**Hand-over note: visit to a recovery and machine-moving firm**

They need a hand-pumped hydraulic bottle jack for lorries, plant and machine beds. Other firms in the trade want the same; we expect to sell 4,000 a year.

- **Load:** the heaviest single lift is 28 tonnes. Their beams and stands are good for 40 tonnes, so the jack must refuse to lift before that.
- **Height:** the lowest jacking points are 310 mm above the ground. Some are flat beams, some round axle tubes.
- **Lift:** loads go up on 140 mm timbers. One lift must make room for one timber, and 140 mm may take at most 330 strokes at full load.
- **Effort:** one person, at most 400 N on the lever. The lever stows in a 950 mm locker. People will yank it upward at the top of its swing; allow 100 N straight up at its end.
- **Footing:** it stands on their 220 x 160 mm steel bearer plates, 20 mm thick, on concrete.
- **Mass:** at most 21 kg, ready to use.
- **Holding:** the load must not sink while a timber is placed, and only the user's deliberate act may lower it.
- **Lying down:** they also use jacks on their side, to push.
- **Surroundings:** outdoors, -20 to 40 °C, rain and road salt.
- **Service:** their own fitters change the ram's seals with hand tools.
- **Standard:** CE-marked, to EN 1494.
- **Cost:** at most 110 euros ex works, or the dealers will not stock it.

We have turning, milling, grinding, honing, sheet-metal work, pressing, welding and painting in house. Foundries, forges, heat treaters, platers, moulders, spring makers and the usual stockists of hydraulic parts and fasteners are within a day's drive.

# The design

**What the yard's lifts ask for**

1. **Rating.** 28 t x 9.81 = 275 kN. Loads are seldom shared evenly, so I rate the jack at 311 kN (35 short tons). It must refuse to lift before 40 t, or 392 kN.

2. **Height.** On a 20 mm bearer plate the closed jack may be 290 mm high. At 279 mm, a travel of 159 mm first closes an 11 mm gap under the lowest point and then lifts it 148 mm, so a 140 mm timber slips in. The closed height is a stack: base floor 27, ram foot 42, travel 159, guide ring 35.5, ram end 1.5, saddle 14, in all 279 mm. A telescopic ram would be lower, but it needs a second set of seals, and 310 mm does not call for it. The saddle has crossed grooves for axle tubes.

**One hand against 311 kN**

3. **Bore 70 mm, plunger 12 mm.** The area ratio is (70/12)² = 34, the pressure 311,000/3,848 = 81 MPa and the plunger force 9.1 kN. With a 60 mm bore the same lever would need about 440 N. With 80 mm, 140 mm of lift would take 342 strokes.

4. **Lever.** The plunger pin is 30 mm from the pivot and the lever's end 846 mm: 9,140 x 30/846 = 324 N. The lever is an 835 mm long S355 tube, 25 x 4 mm. Bending at the socket's mouth is 324 x 768/1,206 = 206 MPa. The stroke ends with the lever level and its end 103 mm off the floor. Bending takes 15 mm and play, I estimate, 20 to 30, which leaves some 60 mm for the knuckles. Drooping by 3.5°, it would leave only 10 to 20 mm.

5. **Rocking link.** As the socket swings 36°, its pivot moves 4 mm sideways. A fixed pivot would push the plunger over by that much; a link lets it run straight. The stroke is 18.2 mm, which lifts 18.2/34 = 0.535 mm.

6. **End of the upstroke.** The socket could stop against the reservoir, but that is 2 mm sheet. Instead, a block in the socket lands on a horn of the link. A 100 N yank puts about 1.1 kN sideways on the plunger and bends it to about 210 MPa, which alloy steel stands.

**81 MPa inside a 120 mm bottle**

7. **Cylinder and pump barrel.** The barrel is 21 mm outside, but 25 mm round its seal groove. At 21 mm the groove would leave a 2.5 mm wall, which as a plain ring reaches 347 MPa at 92 MPa, close to S355's yield. At 25 mm the wall is 4.5 mm and the stress 220 MPa. The cylinder is 42CrMo4 tube, 86 mm outside. The thinnest wall under pressure, at the 70.6 mm run-out, sees a hoop stress of 5.13 x 92 = 472 MPa when the overload valve opens, against at least 650 MPa yield. S355 at the same margin would need about 102.5 mm outside. That adds some 3 kg, past the 21 kg limit, and leaves 0.37 litre of oil round it; the lift takes 0.61.

8. **Reservoir.** A drawn DC01 shell surrounds the cylinder. Up to the filler hole it holds π/4 x (116² - 86²) x 159 = 0.76 litre.

9. **Base.** It must take welds and hold pressure. Cast iron welds badly, and milling from solid wastes steel and hours that a 110 euro jack cannot carry. At 4,000 a year a drop forging in S355 pays for its dies.

**Nothing but the user lowers the load**

10. **Holding.** Steel balls serve as inlet and outlet valves. The release screw shuts the return passage with a cone, metal on metal.

11. **Overload.** A 3 mm ball on a 1.5 mm orifice is held by 163 N: 163/1.77 = 92 MPa, or 354 kN at the ram. Fed from the cylinder, this valve could let a load down. I feed it from the pump, ahead of the outlet ball. Its screw is tightened home and a shim sets the spring, so turning the screw cannot raise the setting.

12. **End of lift.** A relief hole in the cylinder wall would make the ram's seal cross an edge under pressure. Instead, a cross pin in the ram meets the guide ring and pushes a bypass ball off its seat. The pin has 0.65 mm of room above it, so that a long push pin still lets the ball shut.

**Lying down, and new seals**

13. **Intake.** It opens on the side away from the pump, so it stays under oil when the jack lies with its pump up. Grit under a ball would let the load sink, so a strainer is pressed into the intake drilling. It sits behind the taper plug, where it can be reached.

14. **Ram.** It is 42CrMo4, 62 mm, hard chromed against rain and salt. With one snap ring out, it lifts the guide ring from the neck and all its seals come with it. An O-ring alone would let grit past, so a wiper sits above it. That takes 5 mm more guide ring but only 2 mm of height, as the closed ram's saddle sinks 3 mm into the neck.

**Making it**

- **Base:** forged with 6° draft, milled, drilled in a jig. Drillings are straight and at most 12 diameters deep.
- **Cylinder:** turned, welded with preheat, tempered at the foot, honed last; hence the run-out below the bore.
- **Shell:** deep drawn, pierced afterwards; one thickness and a generous dome radius.
- **Ram, plunger:** turned, ground, hard chromed; chamfers lead into the seals.
- **Saddle:** forged C45, turned, hardened.
- **Guide ring, ram bearings:** turned from ductile iron tube, the upper bearing from bronze.
- **Socket, lugs, link, stop block:** laser cut from S355 plate, the socket folded and the stop block welded into it. Press tools would not pay at 4,000.
- **Pump barrel, pins, screws, valve seat:** turned. One pin serves three joints and one valve screw three ports.
- **Carrying loop:** bent rod. **Lever:** sawn tube, notched, zinc plated.
- **Small parts:** springs coiled, filler plug moulded, spacer and weld plugs sawn, label die-cut.
- **Bought:** balls, O-rings, backup rings, wiper, strainer, snap rings, clips, dowel pins, rivet, shim, taper plug.

**Putting it together**

1. Weld two plugs into the base, then the cylinder; temper and crack-test that weld.
2. Weld on shell, pump barrel, lugs and loop. Hone the cylinder, ream the barrel, flush, press in the strainer, fit the taper plug, leak-test and paint.
3. Fit the three valves and the release screw.
4. Fit bypass, bearings and seals to the ram. Lower it in; add guide ring with its O-rings and wiper, snap ring and saddle.
5. Fit pump seals and plunger. Rivet the socket's cheeks over their spacer and pin in the link, then pin them to plunger and lugs.
6. Fill with 0.8 litre of oil, bleed, plug, proof-test and choose the shim. Add label and lever.

**Against the brief**

- 28 t: cylinder wall, pump barrel and lever stand 311 kN (31.7 t) by calculation; not shown for the foot weld, whose bending under pressure must be worked out first; proof test to follow.
- Refuses before 40 t: 354 kN (36 t) by calculation; to be tested on each jack.
- Under 310 mm: met, 299 mm with the bearer plate.
- Room for a 140 mm timber: met, 148 mm of lift from the lowest point.
- 330 strokes: 262 by geometry. Compression of the oil should cut the lift to about 0.485 mm, giving 289; to be tested.
- 400 N: 320 to 345 N over the stroke at the lever's tip, about 370 N gripped 50 mm in, before friction; to be tested.
- 950 mm locker: met, 835 mm.
- 100 N yank: met by calculation.
- Bearer plate: met, the base is 195 x 141 mm.
- 21 kg: met, 18.8 kg.
- No sinking: to be tested.
- Lying down: met only with the pump up; missed in other positions. Can the buyer always lay it so?
- Weather: to be tested.
- CE mark and EN 1494: missed while a stuck bypass can drive the ram out of the neck; the rest to be tested.
- Seals changed with hand tools: met by the layout; the stronger neck must still open with them.
- 110 euros: not costed. The forged base, folded socket, shared pin and shared screw serve it.

**What I accept, and what must change before release**

The model doesn't have the stronger guide ring, neck and foot weld yet.

- At full lift the ram is guided over only about 63 mm, roughly its diameter. More would cost height or travel. This stays open: the pressure on guide ring and lower bearing under a slanting load must be worked out, and the guide lengthened if they can't take it.
- If the bypass stuck, the neck's snap ring could not hold the ram: 354,000 N on 148 mm² of groove is far too much. The bypass must be proved on every jack. Guide ring, neck and foot weld must be made to hold 354 kN; that may cost height, of which 11 mm are left. To be worked out: a screwed steel gland in place of the snap ring, with its thread and the wall round it; a wider shoulder on the ram, which now would press on the guide ring with over 590 MPa; and the foot weld under pull and bending together.
- The plunger's head has 1.25 hole diameters from pin centre to edge; 1.5 is usual. Pumping presses the pin toward the shank, and the yank's 1.1 kN shears the edge, 4 to 6 mm wide beside the hole, at no more than 1,100/(2 x 4 x 12) = 11.5 MPa.
- Grit left in the drillings beyond the strainer could still hold a ball off its seat, so flushing and clean oil matter. Whether the strainer passes enough oil at -20 °C is to be tested.

design.py (build123d, millimetres) builds the pieces and their assembly, and ends with product, the parts list, where each made piece names the folder of its shop programs. Its other words: bodies: what moves as one, the first standing still; joins: how the copies of a body hold; joints: a tree, each at 0 in the pose drawn; holds_by: the pair that keeps a setting, or hand, or load; flexible: thin and springy; stops: copies that meet at the end of a range; loops: pins that close a linkage; followers: pushed along until they touch; springs: their two ends; order: each copy with the way it comes from, and how far; show: about six seconds of the product at work; comes_out: pulls right out; carries: the load of its use; yearly: how many are made in a year; spec: the ratings, loads, sizes and flows of such a product. Part 1 of 2:

FILE: design.py
from functools import cache
from math import acos, asin, atan2, cos, degrees, hypot, pi, radians, sin, sqrt, tan

from build123d import *


# Ratings
LOAD, STROKE, CLOSED_H = 311_000, 159, 279

# Base forging; the ram's axis is the origin
PLATE_L, PLATE_W, PLATE_T, PLATE_X, PLATE_R = 195, 141, 7, -27, 18
RING_D, DECK_Z, DRAFT, EDGE_R, ROOT_R = 130, 29, 6, 3, 2.5
BLOCK_X, BLOCK_FRONT, BLOCK_BACK, BLOCK_R = -119.5, -17, 48, 8
SEAT_Z, FLOOR_Z = 25, 27  # reservoir floor and cylinder floor
PUMP_X, PUMP_Y = -102.5, 28
HUB_D, HUB_H, HUB_GROOVE = 30, 3, 3  # the hub round the pump barrel

# Valve ports
VALVE_Z, BOSS_D = 15, 20
OUTLET_X, OUTLET_Y, INTAKE_X, INTAKE_Y, INTAKE_Z = -102, -22, 67, 4, 14
RELIEF_X, RELIEF_Y, CROSS_X, MEET_X = -79, 65, -95.5, -69
RELEASE_R, RELEASE_Z, RELEASE_TURN, RELEASE_TILT, RELEASE_BOSS_D = 81, 18, 26, 12, 23
THREAD_D, PITCH, PORT_D, RELEASE_PORT_D, LEAD_IN = 10, 1, 11.5, 10.5, 2.4  # M10 x 1
CHAMBER_D = THREAD_D - PITCH
PASSAGE_D, DRAIN_D, GALLERY_D, GALLERY_Y, BRANCH_Y, INTAKE_D = 4, 3, 8, 2, 13, 12
PLUG_D, PLUG_PITCH, PLUG_L, PLUG_SINK = 14, 1.5, 8, 1  # DIN 906 M14 x 1.5, on the suction side only
STRAINER, STRAINER_AT = (INTAKE_D + 0.1, 9, 8), 31  # outside, bore and length; its gauze is left out
WELD_PLUG_D, WELD_PLUG_L, WELD_PLUG_SINK = 8.5, 9, 3  # these shut the drillings under pressure
TANK_R, FEED_R = 53, 30  # where drillings rise into reservoir and cylinder
BALL_D, RELIEF_BALL_D, RELIEF_LIFT, SHIM_T = 6.35, 3, 1.2, 0.5  # 0.1 of shim sets the overload valve by 3 MPa
POINT = 1 / tan(radians(59))  # a drill point's length for each mm of radius
REACH = 12  # a drill's greatest depth from the outer face, in diameters

# Springs: wire, outside, active coils, free and fitted length
VALVE_SPRING = 0.3, 5, 10, 9, 7  # opens at 0.13 bar, so that the pump draws from the sealed reservoir
BYPASS_SPRING = 0.5, 5, 6, 10.5, 8  # carries the trip pin
RELIEF_SPRING = 1.6, 8.5, 4, 16.2, 13  # opens at 92 MPa

# Cylinder and reservoir; 0.76 litre stands under the filler hole, and the stroke takes 0.61
CYLINDER_D, NECK_Z = 89, 268  # the closed ram's saddle sinks into the neck
BORE, WAIST_D, WAIST_Z, ROOT_FACE, RUN_OUT_D, RUN_OUT_H = 70, 86, 205, 1.2, 70.6, 7
MOUTH_D, ENTRY_D, ENTRY_Z, MOUTH_CLIP_Z, VENT_ROOM_D = 76, 78, 249, 263.5, 73
SHELL_D, SHELL_T, DOME_Z, DOME_R = 120, 2, 221, 45
COLLAR_Z, COLLAR_R = 256, 2.5  # a drawn collar gives the form of the neck weld
FILLER_Z, FILLER_D, FILLER_HEAD_D = 188, 8, 13
LOOP_D, LOOP_W, LOOP_R, LOOP_LEG, LOOP_X, LOOP_Z, LOOP_TILT = 10, 80, 15, 72, -106, 229, 13
LABEL_ARC, LABEL_H, LABEL_Z, LABEL_T = 78, 141, 40, 0.3

# Ram, measured up from its foot
RAM_D, SADDLE_D, SADDLE_H = 62, 60, 14
RAM_L = CLOSED_H - SADDLE_H - FLOOR_Z
PAD_D, PAD_H, TIP_D, FOOT_D = 48, 2, 55, 58
FLANGE_D, FLANGE_H = 68, 12  # takes the seal's thrust
LOWER_Z, BEARING_H, RAM_SEAL_ROOM, BACKUP_H = 7, 6, 8, 1.5
SEAL_Z = LOWER_Z + BEARING_H
FLANGE_Z = SEAL_Z + RAM_SEAL_ROOM + BACKUP_H + BEARING_H
SHOULDER_Z = FLANGE_Z + FLANGE_H
TRIP, TRIP_D, TRIP_L, TRIP_HOLE_D, BYPASS_D = 1.5, 10, 67, 12.4, 3.5  # end-of-stroke bypass
TRIP_ROOM = 0.65  # over the trip pin, so that the longest push pin still lets the ball seat
TRIP_Z = SHOULDER_Z + TRIP - TRIP_D / 2
TRIP_HOLE_Z = TRIP_Z + TRIP_ROOM - (TRIP_HOLE_D - TRIP_D) / 2
PUSH_D, PUSH_L, TRIP_NECK_D = 3, 10, 7.5  # the loose push pin stands in the trip pin's groove and keeps its ends off the bore
SPIGOT_D, SPIGOT_L, WIRE_D, WIRE_Z, WIRE_SLOT = 30, 14, 2, -8, 2.5
GRIP_W, GRIP_DEPTH, SADDLE_TURN = 22, 3.5, -30
CLIP_T, CLIP_W, CLIP_SLOT, CLIP_DEPTH = 1.5, 2.3, 1.6, 0.6  # flat snap rings SW 55 and SB 78

# Pump and lever; the socket is measured from the plunger pin
BARREL_D, BARREL_TOP, PIN_Z = 21, 76.5, 89
BARREL_HEAD_D, BARREL_HEAD_Z = 25, 58  # a thicker wall round the seal's groove
PLUNGER_D, PLUNGER_PLAY, WELL_D, WELL_Z = 12, 0.08, 18.5, 24
EYE_D, EYE_H, EYE_T, EYE_CONE, EYE_BREAK = 20, 20, 12, 4, 2  # the plunger's head, with two flats between the socket's cheeks
PLUNGER_L = PIN_Z - WELL_Z  # it bottoms on the base
BARREL_Z, CLEAR_D, CLEAR_Z, PUMP_SEAL_ROOM = 25.5, 12.5, 41, 3.2  # the bore stands clear of the plunger beside the weld
LEVER_D, LEVER_WALL, LEVER_L, DROOP, SWING = 25, 4, 835, 0, 36  # the stroke ends with the lever level, clear of the floor
LEVER_BORE, LEVER_BREAK = LEVER_D - 2 * LEVER_WALL, 1
KEY_W, KEY_DEPTH = 5, 8  # notch for the release screw's cross pin
SOCKET_T, SOCKET_R, CHEEK_GAP, WAIST_R, WAIST_ANGLE = 5, 12.8, 13, 4, 44
CROWN_R, CROWN_ANGLE = 9, 60
AXIS_H, MOUTH_X, LOBE_R = 27, -48, 12
PIVOT, RIVET = (30, 3.5), (-37.5, -4)
BACK_X, BACK_OPEN, CROWN_K = (19.5, 38), (9.5, 38), 0.43  # the slanted back: how far round the crown's neutral fibre it is open at each end
PIN_D, PIN_PLAY, PIN_HEAD_D, PIN_HEAD_H, RIVET_D = 8, 0.06, 12.5, 2.5, 5
LINK_L, LINK_W, LINK_T, STAY_X = 46, 19, 12, -73  # the link leans 4 degrees at most
LEVER_END, STOP_T, STOP_Z, STOP_TOP = 19, 6, 15, 32  # the block in the socket stops the lever, and ends the upstroke on the link's horn
HORN_L, HORN_TIP = 22, 4
SPACER_D, SPACER_WALL, SPACER_L = 8, 1.4, CHEEK_GAP - 0.7  # it slips between the cheeks, and keeps the rivet from closing them on eye and link
SOCKET_W = CHEEK_GAP + 2 * SOCKET_T

# Seats that locate the welded pieces
SHELL_SEAT_D, FLOOR_D, REGISTER_D = SHELL_D + 0.4, RUN_OUT_D - 0.2, BARREL_D + 0.1
HUB_Z = DECK_Z + HUB_H

# Screws, measured from the head's top face
HEAD_H, SEAL_W, LAND, UNDERCUT_W, UNDERCUT_D, SLOT_W, SINK = 2.5, 3.15, 1.85, 2, 8.4, 1.5, 0.5
SCREW_BACKUP_H, THREAD_L, NOSE_D, NOSE_L = 1, 8, 3.6, 5
SCREW_SHOULDER = HEAD_H + SCREW_BACKUP_H + SEAL_W + LAND
SCREW_L = SCREW_SHOULDER + UNDERCUT_W + THREAD_L
STOPPER_HEAD_D, STOPPER_HEAD_H, STOPPER_L, POCKET_D = 14, 3, 15, 5.5
CUP_D, CUP_T, CUP_NOSE_D, CUP_L, CUP_STEM_D, DIMPLE_D = 8.2, 2, 4.5, 6.5, 5, 2.2  # the overload ball's guide
ORIFICE_D, SEAT_D, SEAT_THREAD_L, SEAT_RIM, SEAT_NOSE_D = 1.5, 8, 5, 2, 6.4  # the overload ball's screwed seat, M8 x 1
SEAT_CONE_D, SEAT_CONE_Z = 5, 8.6  # where its cone seals in the base

# Release screw, measured from the face of its boss
STEM_OUT, TEE_D, TEE_L, TEE_Z = 18, 4, 22, 13
STEM_SEAL, STEM_SHOULDER, STEM_THREAD_END, STEM_SEAT, STEM_NOSE_D = 6, 11, 24, 34, 6


def nest(ball_d, hole_d):
    """How far a ball's centre stands off the edge of the hole that it sits in."""
    return sqrt(ball_d**2 - hole_d**2) / 2


def facing(at, way):
    """A place whose -z points the given way."""
    return Plane(at, z_dir=-Vector(way)).location


def heading(x, y, z, angle):
    """A level place whose -z points at this angle from +x, and whose +y is up."""
    return Pos(x, y, z) * Rot(0, 0, angle - 90) * FROM_FRONT


# Depths in the valve ports
SPRING_NEST, BYPASS_NEST = (nest(BALL_D, outside - 2 * wire) for wire, outside, *_ in (VALVE_SPRING, BYPASS_SPRING))
SEAL_L, SPRING_SEAT = SINK + SCREW_SHOULDER, SINK + SCREW_L
BALL_AT = SPRING_SEAT + VALVE_SPRING[4] + SPRING_NEST
BALL_LIFT = BALL_AT - BALL_D / 2 - NOSE_L - SPRING_SEAT
SEAT_AT = BALL_AT + nest(BALL_D, PASSAGE_D)
CUP_AT = SPRING_SEAT + SHIM_T + RELIEF_SPRING[4]
CUP_STEM_L = CUP_AT - SPRING_SEAT - NOSE_L - RELIEF_LIFT
RELIEF_BALL_AT = CUP_AT + CUP_L - DIMPLE_D / 2 * POINT + RELIEF_BALL_D / 2 / sin(radians(59))
RIM_AT = RELIEF_BALL_AT + nest(RELIEF_BALL_D, ORIFICE_D) - SEAT_RIM
BYPASS_BALL_Z = TRIP_Z - TRIP_NECK_D / 2 - PUSH_L - BALL_D / 2
BYPASS_SPRING_Z = BYPASS_BALL_Z - BYPASS_NEST - BYPASS_SPRING[4]

# Places
FROM_FRONT, FOOT = Rot(90, 0, 0), Rot(180, 0, 0)
BLOCK_FACE = BLOCK_X + (VALVE_Z - PLATE_T) * tan(radians(DRAFT))
INLET, BRANCH, GALLERY = (heading(BLOCK_FACE, y, VALVE_Z, 0) for y in (PUMP_Y, BRANCH_Y, GALLERY_Y))
OUTLET = heading(OUTLET_X, OUTLET_Y, VALVE_Z, degrees(atan2(PUMP_Y - OUTLET_Y, CROSS_X - OUTLET_X)))
RELIEF = heading(RELIEF_X, RELIEF_Y, VALVE_Z, -90)
INTAKE = heading(INTAKE_X, INTAKE_Y, INTAKE_Z, degrees(atan2(PUMP_Y - INTAKE_Y, MEET_X - INTAKE_X)))
RELEASE = Rot(0, 0, RELEASE_TURN - 90) * Pos(0, -RELEASE_R, RELEASE_Z) * Rot(90 - RELEASE_TILT, 0, 0)
FILLER = facing((-SHELL_D / 2, 0, FILLER_Z), (1, 0, 0))
RAM = Pos(0, 0, FLOOR_Z + STROKE)
GUIDE_Z = FLOOR_Z + STROKE + SHOULDER_Z + TRIP
SOCKET = Pos(PUMP_X, PUMP_Y, PIN_Z) * Rot(0, -DROOP, 0)
PIVOT_AT, RAISED_PIVOT = ((SOCKET * Rot(0, swing, 0) * Pos(PIVOT[0], 0, PIVOT[1])).position for swing in (0, SWING))
LINK_LEAN, RAISED_LEAN = (degrees(asin((STAY_X - at.X) / LINK_L)) for at in (PIVOT_AT, RAISED_PIVOT))
STAY_AT = Vector(STAY_X, PUMP_Y, PIVOT_AT.Z - LINK_L * cos(radians(LINK_LEAN)))
PUMP_STROKE = STAY_AT.Z + LINK_L * cos(radians(RAISED_LEAN)) - RAISED_PIVOT.Z
LOOP = Pos(LOOP_X, 0, LOOP_Z) * Rot(0, LOOP_TILT, 0)
LEVER = SOCKET * Pos(LEVER_END, 0, AXIS_H) * Rot(0, -90, 0) * Rot(0, 0, 90)
STEM = RELEASE * Rot(0, 0, -25)
TEE = STEM * Pos(0, TEE_L / 2, TEE_Z) * FROM_FRONT


def deep(place, depth):
    return place * Pos(0, 0, -depth)


def hole(place, d, depth, **more):
    """A drilling along the place's -z, to the depth of its full diameter."""
    return dict(place=place, d=d, depth=depth, **more)


def step_to(d, next_d, edge_at):
    """The depth of a drilling whose point leaves the edge of the next, smaller one at edge_at."""
    return edge_at - (d - next_d) / 2 * POINT


def passage(place, d):
    """As deep as a drill of this size reaches."""
    return hole(place, d, d * (REACH - POINT / 2))


def port(place, seal_d, seal_l, thread_l, chamber_l):
    """Lead-in and reamed bore for a screw's O-ring, which ends in a coned shoulder; thread and valve chamber."""
    return [hole(place, seal_d - 0.2, step_to(seal_d - 0.2, THREAD_D, seal_l), ream=seal_d, countersink=seal_d + LEAD_IN),
            hole(place, CHAMBER_D, chamber_l, tap=THREAD_D, tap_depth=thread_l, pitch=PITCH)]


def gallery(place, d, depth):
    """A drilling under pressure, its mouth widened for a plug that is welded over."""
    return [hole(place, WELD_PLUG_D, WELD_PLUG_SINK + WELD_PLUG_L), hole(place, d, depth)]


def riser(place, depth, top, d):
    """A drilling from a floor of the base, square into a passage."""
    at, up = deep(place, depth).position, Plane(place).y_dir
    length = (top - at.Z) / up.Z
    return hole(facing(at + up * length, -up), d, length + 1)


# Oil ways, each from the outer face, in the order of drilling
INTAKE_AT, FEED_AT, RETURN_AT, DRAIN_AT = INTAKE_X - TANK_R, -FEED_R - BLOCK_FACE, RELEASE_R - FEED_R - 2.5, RELEASE_R - TANK_R
CHECK_PORT = PORT_D, SEAL_L, SPRING_SEAT + 1.5, step_to(CHAMBER_D, PASSAGE_D, SEAT_AT)
BASE_HOLES = [
    # intake from the far side of the reservoir, which stays under oil when the jack lies with its pump up
    hole(INTAKE, PLUG_D - PLUG_PITCH, 22, tap=PLUG_D, tap_depth=PLUG_SINK + PLUG_L + 1.5 * PLUG_PITCH, pitch=PLUG_PITCH),
    hole(INTAKE, INTAKE_D, hypot(INTAKE_X - MEET_X, PUMP_Y - INTAKE_Y)),
    riser(INTAKE, INTAKE_AT, SEAT_Z, PASSAGE_D + 1),
    # gallery from the outlet valve to the cylinder
    *gallery(GALLERY, GALLERY_D, FEED_AT + 3),
    riser(GALLERY, FEED_AT, FLOOR_Z, PASSAGE_D),
    # inlet valve, under the pump, and outlet valve, whose passage ends in the inlet's chamber
    riser(INLET, CROSS_X - BLOCK_FACE, WELL_Z, PASSAGE_D),
    *port(INLET, *CHECK_PORT), passage(INLET, PASSAGE_D),
    *port(OUTLET, *CHECK_PORT), passage(OUTLET, PASSAGE_D),
    # overload valve: the branch feeds it from the pump, ahead of the outlet ball, and it spills into the inlet's passage
    *gallery(BRANCH, PASSAGE_D, RELIEF_X - BLOCK_FACE),
    *port(RELIEF, *CHECK_PORT[:3], RIM_AT - 0.5),
    hole(RELIEF, SEAT_D - PITCH, step_to(SEAT_D - PITCH, SEAT_CONE_D, RIM_AT + SEAT_CONE_Z), tap=SEAT_D, tap_depth=RIM_AT + SEAT_THREAD_L + 1.5, pitch=PITCH),
    hole(RELIEF, SEAT_CONE_D, RELIEF_Y - BRANCH_Y),
    # release valve, from cylinder to reservoir
    riser(RELEASE, RETURN_AT, FLOOR_Z, PASSAGE_D + 2),
    riser(RELEASE, DRAIN_AT, SEAT_Z, DRAIN_D),
    *port(RELEASE, RELEASE_PORT_D, STEM_SHOULDER + 1, STEM_THREAD_END + 2, step_to(CHAMBER_D, PASSAGE_D, STEM_SEAT)), passage(RELEASE, PASSAGE_D),
]
RAM_HOLES = [
    hole(Pos(0, -FLANGE_D / 2, TRIP_HOLE_Z) * FROM_FRONT, TRIP_HOLE_D, FLANGE_D + 1),
    hole(FOOT, STOPPER_HEAD_D + 1, SINK + STOPPER_HEAD_H, angle=180),
    hole(FOOT, CHAMBER_D, step_to(CHAMBER_D, BYPASS_D, BYPASS_BALL_Z + nest(BALL_D, BYPASS_D)), tap=THREAD_D, tap_depth=STOPPER_L + 2, pitch=PITCH),
    hole(FOOT, BYPASS_D, TRIP_HOLE_Z - TRIP_HOLE_D / 2 + 0.7),
]

# Turned outlines, as (diameter, z) from the end that is cut first
CYLINDER_TOP = [(CYLINDER_D - 1, NECK_Z), (CYLINDER_D, NECK_Z - 0.5)]
ROOT_D = RUN_OUT_D + 2 * ROOT_FACE  # the foot is bevelled for a weld through its whole wall, which the base's spigot backs
CYLINDER_FOOT = [(ROOT_D, SEAT_Z), (WAIST_D, SEAT_Z + (WAIST_D - ROOT_D) / 2), (WAIST_D, WAIST_Z), (CYLINDER_D, WAIST_Z + 5)]
CYLINDER_MOUTH = [(ENTRY_D + 1, NECK_Z), (ENTRY_D, NECK_Z - 1.5), (ENTRY_D, ENTRY_Z), (MOUTH_D, ENTRY_Z - 3), (MOUTH_D, GUIDE_Z),
                  (VENT_ROOM_D, GUIDE_Z), (VENT_ROOM_D, GUIDE_Z - 4.5), (BORE, GUIDE_Z - 9)]  # the ram's seal passes the vent unsqueezed
CYLINDER_RUN_OUT = [(RUN_OUT_D, SEAT_Z), (RUN_OUT_D, SEAT_Z + RUN_OUT_H), (BORE, SEAT_Z + RUN_OUT_H + 1)]
GUIDE_BORE, GUIDE_D, GUIDE_HEAD_D = RAM_D + 0.15, MOUTH_D - 0.1, ENTRY_D - 0.4  # a slip fit: with its snap ring out, the ram lifts it from the neck
GUIDE_RING = [(GUIDE_D - 1, GUIDE_Z), (GUIDE_D, GUIDE_Z + 0.5), (GUIDE_D, ENTRY_Z - 2), (GUIDE_HEAD_D, ENTRY_Z + 0.5), (GUIDE_HEAD_D, MOUTH_CLIP_Z)]
RAM_FOOT = [(PAD_D, 0), (PAD_D, PAD_H), (TIP_D - 2, PAD_H), (TIP_D, PAD_H + 1), (TIP_D, SEAL_Z), (FOOT_D - 1, SEAL_Z), (FOOT_D, SEAL_Z + 1.5),
            (FOOT_D, FLANGE_Z), (FLANGE_D, FLANGE_Z), (FLANGE_D, SHOULDER_Z), (RAM_D, SHOULDER_Z)]
RAM_TOP = [(RAM_D - 1.5, RAM_L), (RAM_D, RAM_L - 2)]
RAM_SOCKET = [(SPIGOT_D + 3, RAM_L), (SPIGOT_D + 0.2, RAM_L - 3), (SPIGOT_D + 0.2, RAM_L - SPIGOT_L - 1)]
SADDLE_SEAT = [(SADDLE_D - 3.5, 0), (SADDLE_D + 1.5, 2.5)]
SPIGOT = [(SPIGOT_D - 2, -SPIGOT_L), (SPIGOT_D, 1 - SPIGOT_L), (SPIGOT_D, 0)]
BARREL = [(BARREL_D - 1, BARREL_Z), (BARREL_D, BARREL_Z + 0.5), (BARREL_D, BARREL_HEAD_Z - 2), (BARREL_HEAD_D, BARREL_HEAD_Z),
          (BARREL_HEAD_D, BARREL_TOP - 0.5), (BARREL_HEAD_D - 1, BARREL_TOP)]
BARREL_MOUTH = [(PLUNGER_D + 1.2, BARREL_TOP), (PLUNGER_D, BARREL_TOP - 1)]
PUMP_SEAT = [(REGISTER_D + 2 * HUB_GROOVE, HUB_Z), (REGISTER_D, HUB_Z - HUB_GROOVE), (REGISTER_D, BARREL_Z), (WELL_D, BARREL_Z), (WELL_D, WELL_Z)]
PLUNGER = [(PLUNGER_D - 1.5, -PLUNGER_L), (PLUNGER_D - PLUNGER_PLAY, 2 - PLUNGER_L), (PLUNGER_D - PLUNGER_PLAY, -EYE_H / 2),
           (EYE_D, EYE_CONE - EYE_H / 2), (EYE_D, EYE_H / 2 - EYE_BREAK), (EYE_D - 2 * EYE_BREAK, EYE_H / 2)]
PIN = [(PIN_D - 1, -SOCKET_W - 4), (PIN_D - PIN_PLAY, -SOCKET_W - 3.5), (PIN_D - PIN_PLAY, 0), (PIN_HEAD_D, 0), (PIN_HEAD_D, PIN_HEAD_H - 0.8), (PIN_HEAD_D - 1.6, PIN_HEAD_H)]
VALVE_SCREW = [(NOSE_D - 1, -SCREW_L - NOSE_L), (NOSE_D, 0.5 - SCREW_L - NOSE_L), (NOSE_D, -SCREW_L), (UNDERCUT_D, -SCREW_L), (THREAD_D, 0.8 - SCREW_L),
               (THREAD_D, -SCREW_SHOULDER), (PORT_D - 0.1, (PORT_D - 0.1 - THREAD_D) / 2 * POINT - SCREW_SHOULDER), (PORT_D - 0.1, -0.5), (PORT_D - 1.1, 0)]
CONE = 1 / tan(radians(30)) / 2  # the release cone's length for each mm of diameter

RELEASE_SCREW = [(PASSAGE_D - 1.5, -STEM_SEAT - 1.5 * CONE), (STEM_NOSE_D, (STEM_NOSE_D - PASSAGE_D) * CONE - STEM_SEAT), (STEM_NOSE_D, -STEM_THREAD_END),
                 (UNDERCUT_D, -STEM_THREAD_END), (THREAD_D, 0.8 - STEM_THREAD_END), (THREAD_D, -STEM_SHOULDER - UNDERCUT_W), (RELEASE_PORT_D - 0.1, -STEM_SHOULDER),
                 (RELEASE_PORT_D - 0.1, 0), (THREAD_D, 1), (THREAD_D, STEM_OUT - 0.5), (THREAD_D - 1, STEM_OUT)]
STOPPER = [(UNDERCUT_D, -STOPPER_L), (THREAD_D, 0.8 - STOPPER_L), (THREAD_D, -STOPPER_HEAD_H), (STOPPER_HEAD_D, -STOPPER_HEAD_H), (STOPPER_HEAD_D, 0)]
POCKET_H = SINK + STOPPER_L - BYPASS_SPRING_Z
BALL_GUIDE = [(CUP_NOSE_D, -CUP_L), (CUP_NOSE_D, -CUP_T), (CUP_D, -CUP_T), (CUP_D, 0), (CUP_STEM_D, 0), (CUP_STEM_D, CUP_STEM_L)]

RELIEF_SEAT = [(SEAT_CONE_D - 1.5, -SEAT_CONE_Z - 0.75), (SEAT_NOSE_D, (SEAT_NOSE_D - SEAT_CONE_D) / 2 - SEAT_CONE_Z), (SEAT_NOSE_D, -SEAT_THREAD_L),
               (SEAT_D, 0.8 - SEAT_THREAD_L), (SEAT_D, 0)]
TRIP_PIN = [(TRIP_D - 1, TRIP_L / 2), (TRIP_D, TRIP_L / 2 - 0.5), (TRIP_D, 0.5 - TRIP_L / 2), (TRIP_D - 1, -TRIP_L / 2)]

# Bearing rings: outside, bore, height, outer chamfer
RING_BREAK = 0.3
UPPER_BEARING = BORE - 0.2, FOOT_D - 0.1, BEARING_H, RING_BREAK  # it grows by 0.09 when pressed on
LOWER_BEARING = BORE - 0.15, TIP_D + 0.1, BEARING_H, 1

# Grooves: diameter, lower edge, width
MOUTH_GROOVE = ENTRY_D + 2 * CLIP_DEPTH, MOUTH_CLIP_Z, CLIP_SLOT
NECK_GROOVE, GUIDE_GROOVE = (RAM_D + 10, MOUTH_CLIP_Z - 15, 6.1), (MOUTH_D - 4, GUIDE_Z + 8, SEAL_W)
WIPER_GROOVE, WIPER_MOUTH = (RAM_D + 8, MOUTH_CLIP_Z - 6.5, 5), (RAM_D + 4, MOUTH_CLIP_Z - 2, 2)  # the mouth lets the dirt out
TRIP_GROOVE = TRIP_NECK_D, -SEAL_W / 2, SEAL_W
TIP_GROOVE = TIP_D - 2 * CLIP_DEPTH, LOWER_Z - CLIP_SLOT, CLIP_SLOT
WHEEL_RELIEF = RAM_D - 0.6, SHOULDER_Z, 2.5
RAM_GROOVE = SPIGOT_D + WIRE_D + 0.2, RAM_L + WIRE_Z - WIRE_SLOT / 2, WIRE_SLOT
SPIGOT_GROOVE = SPIGOT_D - 2 * WIRE_D - 0.2, WIRE_Z - WIRE_SLOT / 2, WIRE_SLOT
PUMP_GROOVE = PLUNGER_D + 4, BARREL_TOP - 14, PUMP_SEAL_ROOM + BACKUP_H
PIN_GROOVE = 7, -SOCKET_W - 1.7, 1.1  # DIN 6799-7
SCREW_GROOVES = (PORT_D - 4, LAND - SCREW_SHOULDER, SEAL_W + SCREW_BACKUP_H), (UNDERCUT_D, -SCREW_SHOULDER - UNDERCUT_W, UNDERCUT_W)
STEM_GROOVES = (RELEASE_PORT_D - 4, -STEM_SEAL - SEAL_W, SEAL_W), (UNDERCUT_D, -STEM_SHOULDER - UNDERCUT_W, UNDERCUT_W)
STOPPER_GROOVE = UNDERCUT_D, -STOPPER_HEAD_H - UNDERCUT_W, UNDERCUT_W

# Cross holes
VENT = [hole(facing((0, CYLINDER_D / 2, GUIDE_Z - 2.3), (0, -1, 0)), DRAIN_D, 11)]
PLUNGER_EYE = [hole(Pos(0, -EYE_T / 2, 0) * FROM_FRONT, PIN_D - 0.2, EYE_T + 1, ream=PIN_D)]
TEE_HOLE = [hole(Pos(0, -THREAD_D / 2, TEE_Z) * FROM_FRONT, TEE_D - 0.2, THREAD_D + 1, ream=TEE_D - 0.03)]
LUG_H, LOOSE_D = STAY_AT.Z - DECK_Z, PIN_D + 0.2
SOCKET_HOLES = [hole(Pos(x, -SOCKET_W / 2, z) * FROM_FRONT, d, SOCKET_W + 1, **more)
                for (x, z), d, more in (((0, 0), PIN_D - 0.2, {"ream": PIN_D}), (PIVOT, PIN_D - 0.2, {"ream": PIN_D}), (RIVET, RIVET_D + 0.1, {}))]
LINK_HOLES = [hole(Pos(0, 0, LINK_T), PIN_D - 0.2, LINK_T + 1, ream=PIN_D), hole(Pos(0, LINK_L, LINK_T), LOOSE_D, LINK_T + 1)]
LUG_HOLE = [hole(Pos(0, 0, SOCKET_T), LOOSE_D, SOCKET_T + 1)]


def spin(outline, mode=Mode.ADD):
    """Revolves an outline of (diameter, z) about Z, solid to the axis."""
    points = [(d / 2, z) for d, z in outline]
    ends = [(0, z) for r, z in (points[-1], points[0]) if r]
    with BuildSketch(Plane.XZ) as half:
        Polygon(*points, *ends, align=None)
    revolve(half.sketch, Axis.Z, mode=mode)


def rod(d, z, length, mode=Mode.ADD):
    spin([(d, z), (d, z + length)], mode)


def groove(d, z, width):
    """An outside groove, down to diameter d."""
    with BuildSketch(Plane.XY.offset(z)) as ring:
        Circle(d / 2 + 5)
        Circle(d / 2, mode=Mode.SUBTRACT)
    extrude(ring.sketch, width, mode=Mode.SUBTRACT)


def drill(holes):
    """Cuts drillings with their points; threads stand at the major diameter."""
    for h in holes:
        d, depth = h["d"], h["depth"]
        with BuildPart() as tool:
            spin([(d, 2), (d, -depth), (0, -depth - d / 2 * POINT * ("angle" not in h))])
            if "ream" in h:
                rod(h["ream"], -depth, depth + 2)
            if "tap" in h:
                rod(h["tap"], -h["tap_depth"], h["tap_depth"] + 2)
            if "countersink" in h:
                spin([(h["countersink"] + 2, 1), (0, -h["countersink"] / 2)])
        add(h["place"] * tool.part, mode=Mode.SUBTRACT)


def boss(place, d, length):
    """A forged boss that lies along the place's -z: round on top, with drafted flanks down into the plate."""
    r, a = d / 2, radians(DRAFT)
    x, y = r * cos(a), r * sin(a)
    with BuildPart() as part:
        with BuildSketch():
            Circle(r)
            Polygon((x, y), (-x, y), (-x - 25 * tan(a), y - 25), (x + 25 * tan(a), y - 25), align=None)
        extrude(amount=-length)
        fillet(part.faces().sort_by(Axis.Z)[-1].edges().sort_by(Axis.Y)[1:], 2)
    return (place * part.part).split(Plane.XY.offset(PLATE_T - 3))


@cache
def base_forging():
    with BuildPart() as forging:
        with BuildSketch():
            with Locations((PLATE_X, 0)):
                RectangleRounded(PLATE_L, PLATE_W, PLATE_R)
        extrude(amount=PLATE_T, taper=DRAFT)
        fillet(forging.edges().group_by(Axis.Z)[-1], 1.5)
        with BuildSketch(Plane.XY.offset(PLATE_T)) as plan:
            Circle(RING_D / 2)
            with Locations((BLOCK_X, BLOCK_FRONT)):
                Rectangle(-BLOCK_X, BLOCK_BACK - BLOCK_FRONT, align=Align.MIN)
            fillet(plan.vertices().filter_by_position(Axis.X, BLOCK_X, 0), BLOCK_R)
        extrude(amount=DECK_Z - PLATE_T, taper=DRAFT)
        fillet(forging.edges().group_by(Axis.Z)[-1], EDGE_R)
        fillet(forging.faces().filter_by(Plane.XY).sort_by(Axis.Z)[1].inner_wires()[0].edges(), ROOT_R)
        with BuildPart(mode=Mode.PRIVATE) as hub:
            spin([(HUB_D + 1, WELL_Z), (HUB_D, DECK_Z + 1), (PUMP_SEAT[0][0] + 0.5, HUB_Z)])
        add(Pos(PUMP_X, PUMP_Y) * hub.part)
        lean = Rot(-DRAFT, 0, 0)
        for place, d, length, blend in ((OUTLET * lean, BOSS_D, 14, 2), (RELIEF * lean, BOSS_D, 22, 2), (RELEASE, RELEASE_BOSS_D, 26, 2), (INTAKE * lean, BOSS_D + 2, 10, 0)):
            before, lump = forging.part, boss(place, d, length)
            add(lump)
            if blend:
                fillet(new_edges(before, lump, combined=forging.part), blend)
    return forging.part


def make_base():
    with BuildPart() as base:
        add(base_forging())
        rod(SHELL_SEAT_D, SEAT_Z, DECK_Z, Mode.SUBTRACT)
        rod(FLOOR_D, SEAT_Z, FLOOR_Z - SEAT_Z)
        with BuildPart(mode=Mode.PRIVATE) as seat:
            spin(PUMP_SEAT)
        add(Pos(PUMP_X, PUMP_Y) * seat.part, mode=Mode.SUBTRACT)
        drill(BASE_HOLES)
    return base.part


def make_cylinder():
    with BuildPart() as cylinder:
        spin([*CYLINDER_FOOT, *CYLINDER_TOP[::-1]])
        spin([*CYLINDER_MOUTH, *CYLINDER_RUN_OUT[::-1]], Mode.SUBTRACT)
        rod(*MOUTH_GROOVE, Mode.SUBTRACT)
        drill(VENT)
    return cylinder.part


def bottle(inset, top=COLLAR_Z, bottom=SEAT_Z):
    """The shell's solid form, inset from its outer face."""
    neck = CYLINDER_D / 2 + 0.2 + SHELL_T
    centre = SHELL_D / 2 - DOME_R
    rise = acos((neck + COLLAR_R - centre) / (DOME_R + COLLAR_R))
    with BuildPart() as form:
        with BuildSketch(Plane.XZ):
            with BuildLine():
                dome = CenterArc((centre, DOME_Z), DOME_R - inset, 0, degrees(rise))
                flare = JernArc(dome @ 1, dome % 1, COLLAR_R + inset, -degrees(rise))
                Polyline(flare @ 1, (neck - inset, top), (0, top), (0, bottom), (SHELL_D / 2 - inset, bottom), dome @ 0)
            make_face()
        revolve(axis=Axis.Z)
    return form.part


def make_shell():
    with BuildPart() as shell:
        add(bottle(0))
        add(bottle(SHELL_T), mode=Mode.SUBTRACT)
        with Locations(FILLER):
            Hole(FILLER_D / 2, 2 * SHELL_T)
    return shell.part


def make_loop():
    with BuildPart() as loop:
        with BuildLine(Plane(LOOP)) as path:
            FilletPolyline((LOOP_LEG, -LOOP_W / 2), (0, -LOOP_W / 2), (0, LOOP_W / 2), (LOOP_LEG, LOOP_W / 2), radius=LOOP_R)
        with BuildSketch(path.wire() ^ 0):
            Circle(LOOP_D / 2)
        sweep()
        rod(SHELL_D, 0, NECK_Z, Mode.SUBTRACT)
    return loop.part


def make_filler_plug():
    with BuildPart() as plug:
        spin([(FILLER_D - 2, -8), (FILLER_D + 2, -4), (FILLER_D + 2, -SHELL_T - 0.5), (FILLER_D + 0.6, -SHELL_T), (FILLER_D + 0.6, 0), (FILLER_HEAD_D, 0), (FILLER_HEAD_D, 2.5)])
        fillet(plug.edges().sort_by(Axis.Z)[-1], 2)
        spin([(FILLER_D / 2, -8), (FILLER_D / 2 - 0.5, 0)], Mode.SUBTRACT)
    return plug.part


def make_label():
    arc = degrees(LABEL_ARC / (SHELL_D / 2))
    with BuildPart() as label:
        with BuildSketch(Plane.XZ.rotated((0, 0, -90 - arc / 2))):
            with Locations((SHELL_D / 2, LABEL_Z)):
                Rectangle(LABEL_T, LABEL_H, align=Align.MIN)
        revolve(axis=Axis.Z, revolution_arc=arc)
    return label.part


def make_ram():
    with BuildPart() as ram:
        spin([*RAM_FOOT, *RAM_TOP[::-1]])
        groove(*TIP_GROOVE)
        groove(*WHEEL_RELIEF)
        spin(RAM_SOCKET, Mode.SUBTRACT)
        rod(*RAM_GROOVE, Mode.SUBTRACT)
        drill(RAM_HOLES)
    return ram.part


def saddle_head():
    """The forged head: drafted both ways from its parting, with two crossed grooves."""
    lean, radius = tan(radians(5)), (GRIP_W**2 / 4 + GRIP_DEPTH**2) / (2 * GRIP_DEPTH)
    with BuildPart() as head:
        spin([(SADDLE_D - SADDLE_H * lean, 0), (SADDLE_D, SADDLE_H / 2), (SADDLE_D - SADDLE_H * lean, SADDLE_H)])
        with Locations((0, 0, SADDLE_H - GRIP_DEPTH + radius)):
            for turn in (Rot(90, 0, 0), Rot(0, 90, 0)):
                add(turn * Cylinder(radius, 2 * SADDLE_D, mode=Mode.PRIVATE), mode=Mode.SUBTRACT)
        flank = head.faces().filter_by(GeomType.CONE).sort_by(Axis.Z)[-1]
        fillet(flank.edges().filter_by_position(Axis.Z, SADDLE_H - GRIP_DEPTH - 0.1, SADDLE_H + 0.1), 1.5)
    return head.part


def make_saddle():
    with BuildPart() as saddle:
        add(saddle_head())
        spin([*SADDLE_SEAT, (SADDLE_SEAT[1][0], SADDLE_H)], Mode.INTERSECT)
        spin(SPIGOT)
        groove(*SPIGOT_GROOVE)
    return saddle.part


def bearing(outside, bore, height, lead):
    with BuildPart() as ring:
        rod(outside, 0, height)
        rod(bore, 0, height, Mode.SUBTRACT)
        inner, outer = ring.edges().group_by(Axis.Z)[0].sort_by(SortBy.RADIUS)
        chamfer(inner, RING_BREAK)
        chamfer(outer, lead)
    return ring.part


def make_guide_ring():
    with BuildPart() as ring:
        spin(GUIDE_RING)
        spin([(GUIDE_BORE + 2 * RING_BREAK, GUIDE_Z), (GUIDE_BORE, GUIDE_Z + RING_BREAK), (GUIDE_BORE, MOUTH_CLIP_Z)], Mode.SUBTRACT)
        for g in (NECK_GROOVE, WIPER_GROOVE, WIPER_MOUTH):
            rod(*g, Mode.SUBTRACT)
        groove(*GUIDE_GROOVE)
    return ring.part


def make_lower_bearing():
    return bearing(*LOWER_BEARING)


def make_upper_bearing():
    return bearing(*UPPER_BEARING)


def make_trip_pin():
    with BuildPart() as pin:
        spin(TRIP_PIN)
        groove(*TRIP_GROOVE)
    return pin.part


def make_stopper():
    with BuildPart() as stopper:
        spin(STOPPER)
        groove(*STOPPER_GROOVE)
        rod(DRAIN_D, -STOPPER_L, STOPPER_L, Mode.SUBTRACT)
        rod(POCKET_D, -STOPPER_L, POCKET_H, Mode.SUBTRACT)
        Box(SLOT_W, STOPPER_HEAD_D, 2 * SLOT_W, mode=Mode.SUBTRACT)
    return stopper.part


def make_barrel():
    with BuildPart() as barrel:
        spin(BARREL)
        spin([*BARREL_MOUTH, (PLUNGER_D, 0)], Mode.SUBTRACT)
        drill([hole(Pos(0, 0, BARREL_Z) * FOOT, CLEAR_D, CLEAR_Z - BARREL_Z)])
        rod(*PUMP_GROOVE, Mode.SUBTRACT)
    return barrel.part


def make_plunger():
    with BuildPart() as plunger:
        spin(PLUNGER)
        Box(2 * EYE_D, EYE_T, 3 * PLUNGER_L, mode=Mode.INTERSECT)
        drill(PLUNGER_EYE)
    return plunger.part


def keyhole(outset):
    """The room inside the folded socket, grown by outset: three crown bends and two at the waist, with flats that touch the lever."""
    r, half = SOCKET_R + outset, CHEEK_GAP / 2 + outset
    top, low, waist = radians(CROWN_ANGLE / 2), radians(90 + WAIST_ANGLE), radians(WAIST_ANGLE)
    side = r / cos((low - top) / 2)
    y, z = side * sin((low + top) / 2), AXIS_H + side * cos((low + top) / 2)
    corners = [(half, -AXIS_H), (half, z - (y - half) / tan(waist)), (y, z)]
    with BuildSketch(Plane.YZ) as section:
        Polygon(*corners, (0, AXIS_H + r / cos(top)), *[(-u, v) for u, v in corners[::-1]], align=None)
        fillet(section.vertices().sort_by(Axis.Y)[-3:], CROWN_R + outset)
        fillet(section.vertices().group_by(Axis.Y)[1], WAIST_R + SOCKET_T - outset)
    return section.sketch


def cheek_outline(top):
    """The socket seen from the side, up to this height."""
    heel, back = PIVOT[0] + LOBE_R, BACK_X[1]
    with BuildSketch() as side:
        with BuildLine():
            lobe = CenterArc((0, 0), LOBE_R, 235, 60)
            FilletPolyline((MOUTH_X, top), (MOUTH_X, 9), (MOUTH_X + 3, -LOBE_R), (-27, -LOBE_R), (-20, -6.5), (-12, -6.5), lobe @ 0, radius=4)
            FilletPolyline(lobe @ 1, (12, -9.5), (heel, -9.5), (heel, 8), (back, 11.5), radius=6)
            Polyline((back, 11.5), (back, top), (MOUTH_X, top))
        make_face()
    return side.sketch

def make_socket():
    fibre = keyhole(CROWN_K * SOCKET_T).wire()
    top = fibre.param_at_point(fibre.closest_points((0, 0, 2 * AXIS_H))[0])
    with BuildPart() as socket:
        extrude(keyhole(SOCKET_T), 1 - MOUTH_X, both=True)
        extrude(keyhole(0), 1 - MOUTH_X, both=True, mode=Mode.SUBTRACT)
        with BuildSketch(Plane.XZ):
            add(cheek_outline(2 * AXIS_H))
        extrude(amount=SOCKET_W, both=True, mode=Mode.INTERSECT)
        for k in range(9):  # the blank's vee notch, wound round the crown
            x, run = (start + (end - start) * k / 8 for start, end in (BACK_X, BACK_OPEN))
            u = (top + run / fibre.length) % 1
            at, across = fibre @ u, (fibre % u).cross(Vector(0.8 * SOCKET_T, 0, 0))
            inner, outer = sorted(((abs(p.Y), p.Z) for p in (at + across, at - across)))
            side = [inner, outer, (AXIS_H, outer[1]), (AXIS_H, 2 * AXIS_H)]
            with BuildSketch(Plane.YZ.offset(x)):
                Polygon((0, AXIS_H), *side, *[(-y, z) for y, z in side[::-1]], align=None)
        loft(mode=Mode.SUBTRACT)
        drill(SOCKET_HOLES)
    return socket.part


def make_link():
    """Its horn lies flat on the stop block at the top of the stroke."""
    face = LEVER_END + STOP_T - PIVOT[0]
    with BuildPart() as link:
        with BuildSketch():
            with Locations((0, LINK_L / 2)):
                SlotCenterToCenter(LINK_L, LINK_W, rotation=90)
            with Locations(Pos(0, LINK_L) * Rot(0, 0, DROOP - SWING - RAISED_LEAN)):
                Polygon((face, 0), (LINK_W / 2, 0), (face + HORN_TIP + 2, HORN_L - 2), (face + HORN_TIP, HORN_L), (face, HORN_L), align=None)
        extrude(amount=LINK_T)
        drill(LINK_HOLES)
    return link.part

def make_lug():
    with BuildPart() as lug:
        with BuildSketch():
            Circle(LINK_W / 2)
            Rectangle(LINK_W, LUG_H, align=(Align.CENTER, Align.MAX))
        extrude(amount=SOCKET_T)
        drill(LUG_HOLE)
    return lug.part


def make_stop_block():
    """A plate that nests across the socket's round."""
    with BuildPart() as block:
        with BuildSketch():
            add(Plane.YZ.to_local_coords(keyhole(0)))
            with Locations((0, STOP_Z)):
                Rectangle(2 * LEVER_D, STOP_TOP - STOP_Z, align=(Align.CENTER, Align.MIN), mode=Mode.INTERSECT)
        extrude(amount=STOP_T)
    return block.part


def make_pin():
    with BuildPart() as pin:
        spin(PIN)
        groove(*PIN_GROOVE)
    return pin.part


def tube(outside, bore, length):
    with BuildPart() as part:
        rod(outside, 0, length)
        rod(bore, 0, length, Mode.SUBTRACT)
    return part.part


def make_spacer():
    return tube(SPACER_D, SPACER_D - 2 * SPACER_WALL, SPACER_L)


def make_lever():
    with BuildPart() as lever:
        add(tube(LEVER_D, LEVER_BORE, LEVER_L))
        chamfer(lever.edges().group_by(Axis.Z)[-1].sort_by(SortBy.RADIUS)[0], LEVER_BREAK)
        with BuildSketch(Plane.YZ):
            SlotOverall(2 * KEY_DEPTH, KEY_W, rotation=90)
        extrude(amount=LEVER_D, both=True, mode=Mode.SUBTRACT)
    return lever.part


def make_valve_screw():
    with BuildPart() as screw:
        spin(VALVE_SCREW)
        for g in SCREW_GROOVES:
            groove(*g)
        Box(SLOT_W, PORT_D, 2 * SLOT_W, mode=Mode.SUBTRACT)
    return screw.part


def make_release_screw():
    with BuildPart() as screw:
        spin(RELEASE_SCREW)
        for g in STEM_GROOVES:
            groove(*g)
        drill(TEE_HOLE)
    return screw.part


def make_ball_guide():
    with BuildPart() as guide:
        spin(BALL_GUIDE)
        spin([(DIMPLE_D, -CUP_L), (0, DIMPLE_D / 2 * POINT - CUP_L)], Mode.SUBTRACT)
    return guide.part


def make_relief_seat():
    with BuildPart() as seat:
        spin(RELIEF_SEAT)
        rod(SEAT_CONE_D, -SEAT_RIM, SEAT_RIM, Mode.SUBTRACT)
        Hole(ORIFICE_D / 2)
        Box(SLOT_W, SEAT_D, 2 * SLOT_W, mode=Mode.SUBTRACT)
    return seat.part


def make_weld_plug():
    return dowel(WELD_PLUG_D, WELD_PLUG_L)


def coil(wire, outside, coils, free, fitted):
    """The room that a fitted spring takes."""
    return tube(outside, outside - 2 * wire, fitted)


def make_valve_spring():
    return coil(*VALVE_SPRING)


def make_bypass_spring():
    return coil(*BYPASS_SPRING)


def make_relief_spring():
    return coil(*RELIEF_SPRING)


# Bought parts
def o_ring(bore, cord):
    return Torus((bore + cord) / 2, cord / 2)


def snap_ring(outside, bore, thickness, gap):
    with BuildPart() as ring:
        add(tube(outside, bore, thickness))
        Box(outside, gap, 3 * thickness, align=(Align.MIN, Align.CENTER, Align.CENTER), mode=Mode.SUBTRACT)
    return ring.part


def wire_ring():
    with BuildPart() as ring:
        with BuildSketch(Plane.XZ):
            with Locations((SPIGOT_D / 2, 0)):
                Circle(WIRE_D / 2)
        revolve(axis=Axis.Z, revolution_arc=330)
    return ring.part


def rivet(d, grip):
    with BuildPart() as part:
        with BuildSketch(Plane.XZ):
            with BuildLine():
                head = TangentArc((0, 0.6 * d), (0.875 * d, 0), tangent=(1, 0))
                tail = TangentArc((0, -grip - 0.6 * d), (0.875 * d, -grip), tangent=(1, 0))
                Polyline(head @ 1, (d / 2, 0), (d / 2, -grip), tail @ 1)
                Line(head @ 0, tail @ 0)
            make_face()
        revolve(axis=Axis.Z)
    return part.part


def taper_plug():  # its 1:16 taper is left out
    with BuildPart() as plug:
        rod(PLUG_D, -PLUG_L, PLUG_L)
        with BuildSketch():
            RegularPolygon(PLUG_D / 4, 6, major_radius=False)
        extrude(amount=-PLUG_L / 2, mode=Mode.SUBTRACT)
    return plug.part


def dowel(d, length):
    return Cylinder(d / 2, length, align=(Align.CENTER, Align.CENTER, Align.MIN))


def middle(slot):
    return slot[1] + slot[2] / 2


def on_socket(at, y=-SOCKET_W / 2):
    return SOCKET * Pos(at[0], y, at[1]) * FROM_FRONT


if __name__ == "__main__":
    screw, spring, ball, plug, lug, pin = make_valve_screw(), make_valve_spring(), Sphere(BALL_D / 2), make_weld_plug(), make_lug(), make_pin()
    ports = INLET, OUTLET, RELIEF
    pins = on_socket((0, 0)), Pos(STAY_AT) * Pos(0, -SOCKET_W / 2, 0) * FROM_FRONT, on_socket(PIVOT)
    pump = Pos(PUMP_X, PUMP_Y)
    assembly = Compound(children=[
        make_base(),  # Base-1
        make_cylinder(),  # Cylinder-1
        make_shell(),  # Shell-1
        make_loop(),  # Carrying loop-1
        FILLER * make_filler_plug(),  # Filler plug-1
        make_label(),  # Label-1
        make_guide_ring(),  # Guide ring-1
        Pos(0, 0, middle(NECK_GROOVE)) * o_ring(61.6, 5.7),  # Neck O-ring-1
        Pos(0, 0, WIPER_GROOVE[1]) * tube(WIPER_GROOVE[0], RAM_D, WIPER_GROOVE[2]),  # Wiper-1
        Pos(0, 0, middle(GUIDE_GROOVE)) * o_ring(71.5, 2.5),  # Guide O-ring-1
        Pos(0, 0, MOUTH_CLIP_Z) * snap_ring(MOUTH_GROOVE[0], MOUTH_GROOVE[0] - 2 * CLIP_W, CLIP_T, 12),  # Neck snap ring-1
        RAM * make_ram(),  # Ram-1
        RAM * Pos(0, 0, RAM_L) * Rot(0, 0, SADDLE_TURN) * make_saddle(),  # Saddle-1
        RAM * Pos(0, 0, RAM_L + WIRE_Z) * wire_ring(),  # Saddle ring-1
        RAM * Pos(0, 0, FLANGE_Z) * FOOT * make_upper_bearing(),  # Upper ram bearing-1
        RAM * Pos(0, 0, SEAL_Z + RAM_SEAL_ROOM) * tube(BORE, FOOT_D, BACKUP_H),  # Ram backup ring-1
        RAM * Pos(0, 0, SEAL_Z + RAM_SEAL_ROOM / 2) * o_ring(57, 7),  # Ram O-ring-1
        RAM * Pos(0, 0, LOWER_Z) * make_lower_bearing(),  # Lower ram bearing-1
        RAM * Pos(0, 0, LOWER_Z - CLIP_T) * snap_ring(TIP_GROOVE[0] + 2 * CLIP_W, TIP_GROOVE[0], CLIP_T, 6),  # Ram snap ring-1
        RAM * Pos(0, 0, TRIP_Z) * Rot(90, 0, 0) * make_trip_pin(),  # Trip pin-1
        RAM * Pos(0, 0, BYPASS_BALL_Z + BALL_D / 2) * dowel(PUSH_D, PUSH_L),  # Push pin-1
        deep(RAM * FOOT, SINK) * make_stopper(),  # Spring stopper-1
        *[place * ball for place in (deep(INLET, BALL_AT), deep(OUTLET, BALL_AT), RAM * Pos(0, 0, BYPASS_BALL_Z))],  # Valve ball
        RAM * Pos(0, 0, BYPASS_SPRING_Z) * make_bypass_spring(),  # Bypass spring-1
        *[deep(place, BALL_AT - SPRING_NEST) * spring for place in (INLET, OUTLET)],  # Valve spring
        *[deep(place, SINK) * screw for place in ports],  # Valve screw
        *[deep(place, SINK + HEAD_H + SCREW_BACKUP_H) * snap_ring(PORT_D, PORT_D - 4, SCREW_BACKUP_H, 0.2) for place in ports],  # Screw backup ring
        *[deep(place, SEAL_L - LAND - SEAL_W / 2) * o_ring(7.3, 2.4) for place in ports],  # Screw O-ring
        deep(RELIEF, CUP_AT) * make_relief_spring(),  # Overload spring-1
        deep(RELIEF, CUP_AT) * make_ball_guide(),  # Ball guide-1
        deep(RELIEF, RELIEF_BALL_AT) * Sphere(RELIEF_BALL_D / 2),  # Overload ball-1
        deep(RELIEF, RIM_AT) * make_relief_seat(),  # Overload seat-1
        deep(RELIEF, SPRING_SEAT + SHIM_T) * tube(8, 4, SHIM_T),  # Overload shim-1
        deep(INTAKE, STRAINER_AT) * tube(*STRAINER),  # Intake strainer-1
        deep(INTAKE, PLUG_SINK) * taper_plug(),  # Gallery plug-1
        *[deep(place, WELD_PLUG_SINK + WELD_PLUG_L) * plug for place in (GALLERY, BRANCH)],  # Weld plug
        STEM * make_release_screw(),  # Release screw-1
        TEE * dowel(TEE_D, TEE_L),  # Cross pin-1
        deep(STEM, STEM_SEAL + SEAL_W / 2) * o_ring(6.3, 2.4),  # Release O-ring-1
        pump * make_barrel(),  # Pump barrel-1
        pump * Pos(0, 0, PUMP_GROOVE[1] + PUMP_SEAL_ROOM / 2) * o_ring(11.6, 2.4),  # Pump O-ring-1
        pump * Pos(0, 0, PUMP_GROOVE[1] + PUMP_SEAL_ROOM) * snap_ring(PUMP_GROOVE[0], PLUNGER_D, BACKUP_H, 0.2),  # Pump backup ring-1
        Pos(SOCKET.position) * make_plunger(),  # Plunger-1
        *[Pos(STAY_AT) * Pos(0, y, 0) * FROM_FRONT * lug for y in (-CHEEK_GAP / 2, SOCKET_W / 2)],  # Lug
        Pos(STAY_AT) * Rot(0, -LINK_LEAN, 0) * Pos(0, LINK_T / 2, 0) * FROM_FRONT * make_link(),  # Link-1
        SOCKET * make_socket(),  # Socket-1
        SOCKET * Plane.YZ.offset(LEVER_END).location * make_stop_block(),  # Stop block-1
        on_socket(RIVET) * rivet(RIVET_D, SOCKET_W),  # Cheek rivet-1
        on_socket(RIVET, SPACER_L / 2) * make_spacer(),  # Spacer-1
        *[place * pin for place in pins],  # Pin
        *[deep(place, SOCKET_W + 1.6) * snap_ring(14, 7, 0.9, 5.8) for place in pins],  # E-clip
        LEVER * make_lever(),  # Lever-1
    ])

RED, STEEL = "#cc3c1e paint", "structural steel S355"


def made(folder, material, finish, **more):
    return dict(folder=folder, material=material, finish=finish, **more)


def male(top, end, d=THREAD_D, pitch=PITCH):
    return [{"male": True, "d": d, "pitch": pitch, "from": [0, 0, -top], "to": [0, 0, -end]}]


def female(holes):
    return [{"male": False, "d": h["tap"], "pitch": h["pitch"], "from": point(h["place"], h["tap_depth"] - h["tap"] - 2), "to": point(h["place"], h["tap_depth"])}
            for h in holes if "tap" in h]


def point(place, depth=0):
    return list(deep(place, depth).position)


def outward(place):
    return list(Plane(place).z_dir)


def put(copies, way, travel):
    return {"put": copies.split(", "), "from": way, "travel": travel}


IN_PUMP = point(Pos(0, 0, 6) * INLET, CROSS_X - BLOCK_FACE)
PLUNGER_FORCE, BAR = LOAD * (PLUNGER_D / BORE) ** 2, 10 * LOAD / (pi * BORE**2 / 4)
HAND_FORCE = PLUNGER_FORCE * PIVOT[0] / (LEVER_L + PIVOT[0] - LEVER_END)
UP, DOWN, LEFT, FRONT = [0, 0, 1], [0, 0, -1], [-1, 0, 0], [0, -1, 0]

product = {
    "name": "35-ton hydraulic bottle jack",
    "yearly": 4000,
    "pieces": {
        "Base": made("base", STEEL, RED, threads=female(BASE_HOLES)),
        "Cylinder": made("cylinder", "alloy steel 42CrMo4", RED),  # quenched and tempered tube
        "Shell": made("shell", "steel DC01", RED),
        "Carrying loop": made("loop", "mild steel S235", RED),
        "Stop block": made("stop_block", STEEL, RED),
        "Filler plug": made("filler_plug", "rubber NBR", "#b8321a rubber"),
        "Label": made("label", "PET", "white plastic", flexible=True),
        "Guide ring": made("guide_ring", "ductile iron", "blackened steel"),
        "Ram": made("ram", "alloy steel 42CrMo4", "chrome", threads=female(RAM_HOLES)),
        "Saddle": made("saddle", "steel C45", RED),
        "Upper ram bearing": made("upper_bearing", "phosphor bronze", "bronze"),
        "Lower ram bearing": made("lower_bearing", "ductile iron", "blackened steel"),
        "Trip pin": made("trip_pin", "alloy steel 42CrMo4", "blackened steel"),
        "Spring stopper": made("stopper", "free-cutting steel 11SMnPb30", "steel", threads=male(STOPPER_HEAD_H + UNDERCUT_W, STOPPER_L)),  # thread-locked
        "Valve spring": made("valve_spring", "spring steel", "steel"),
        "Bypass spring": made("bypass_spring", "spring steel", "steel"),
        "Overload spring": made("relief_spring", "spring steel", "steel"),

        "Valve screw": made("valve_screw", "alloy steel 42CrMo4", RED, threads=male(SCREW_SHOULDER + UNDERCUT_W, SCREW_L)),  # all three are tightened home
        "Ball guide": made("ball_guide", "steel C45", "steel"),
        "Overload seat": made("relief_seat", "alloy steel 42CrMo4", "steel", threads=male(0, SEAT_THREAD_L, SEAT_D)),
        "Weld plug": made("weld_plug", "mild steel S235", RED),
        "Release screw": made("release_screw", "alloy steel 42CrMo4", "zinc steel", threads=male(STEM_SHOULDER + UNDERCUT_W, STEM_THREAD_END)),
        "Pump barrel": made("barrel", STEEL, RED),
        "Plunger": made("plunger", "alloy steel 42CrMo4", "chrome"),
        "Lug": made("lug", STEEL, RED),
        "Link": made("link", STEEL, RED),
        "Socket": made("socket", STEEL, RED),
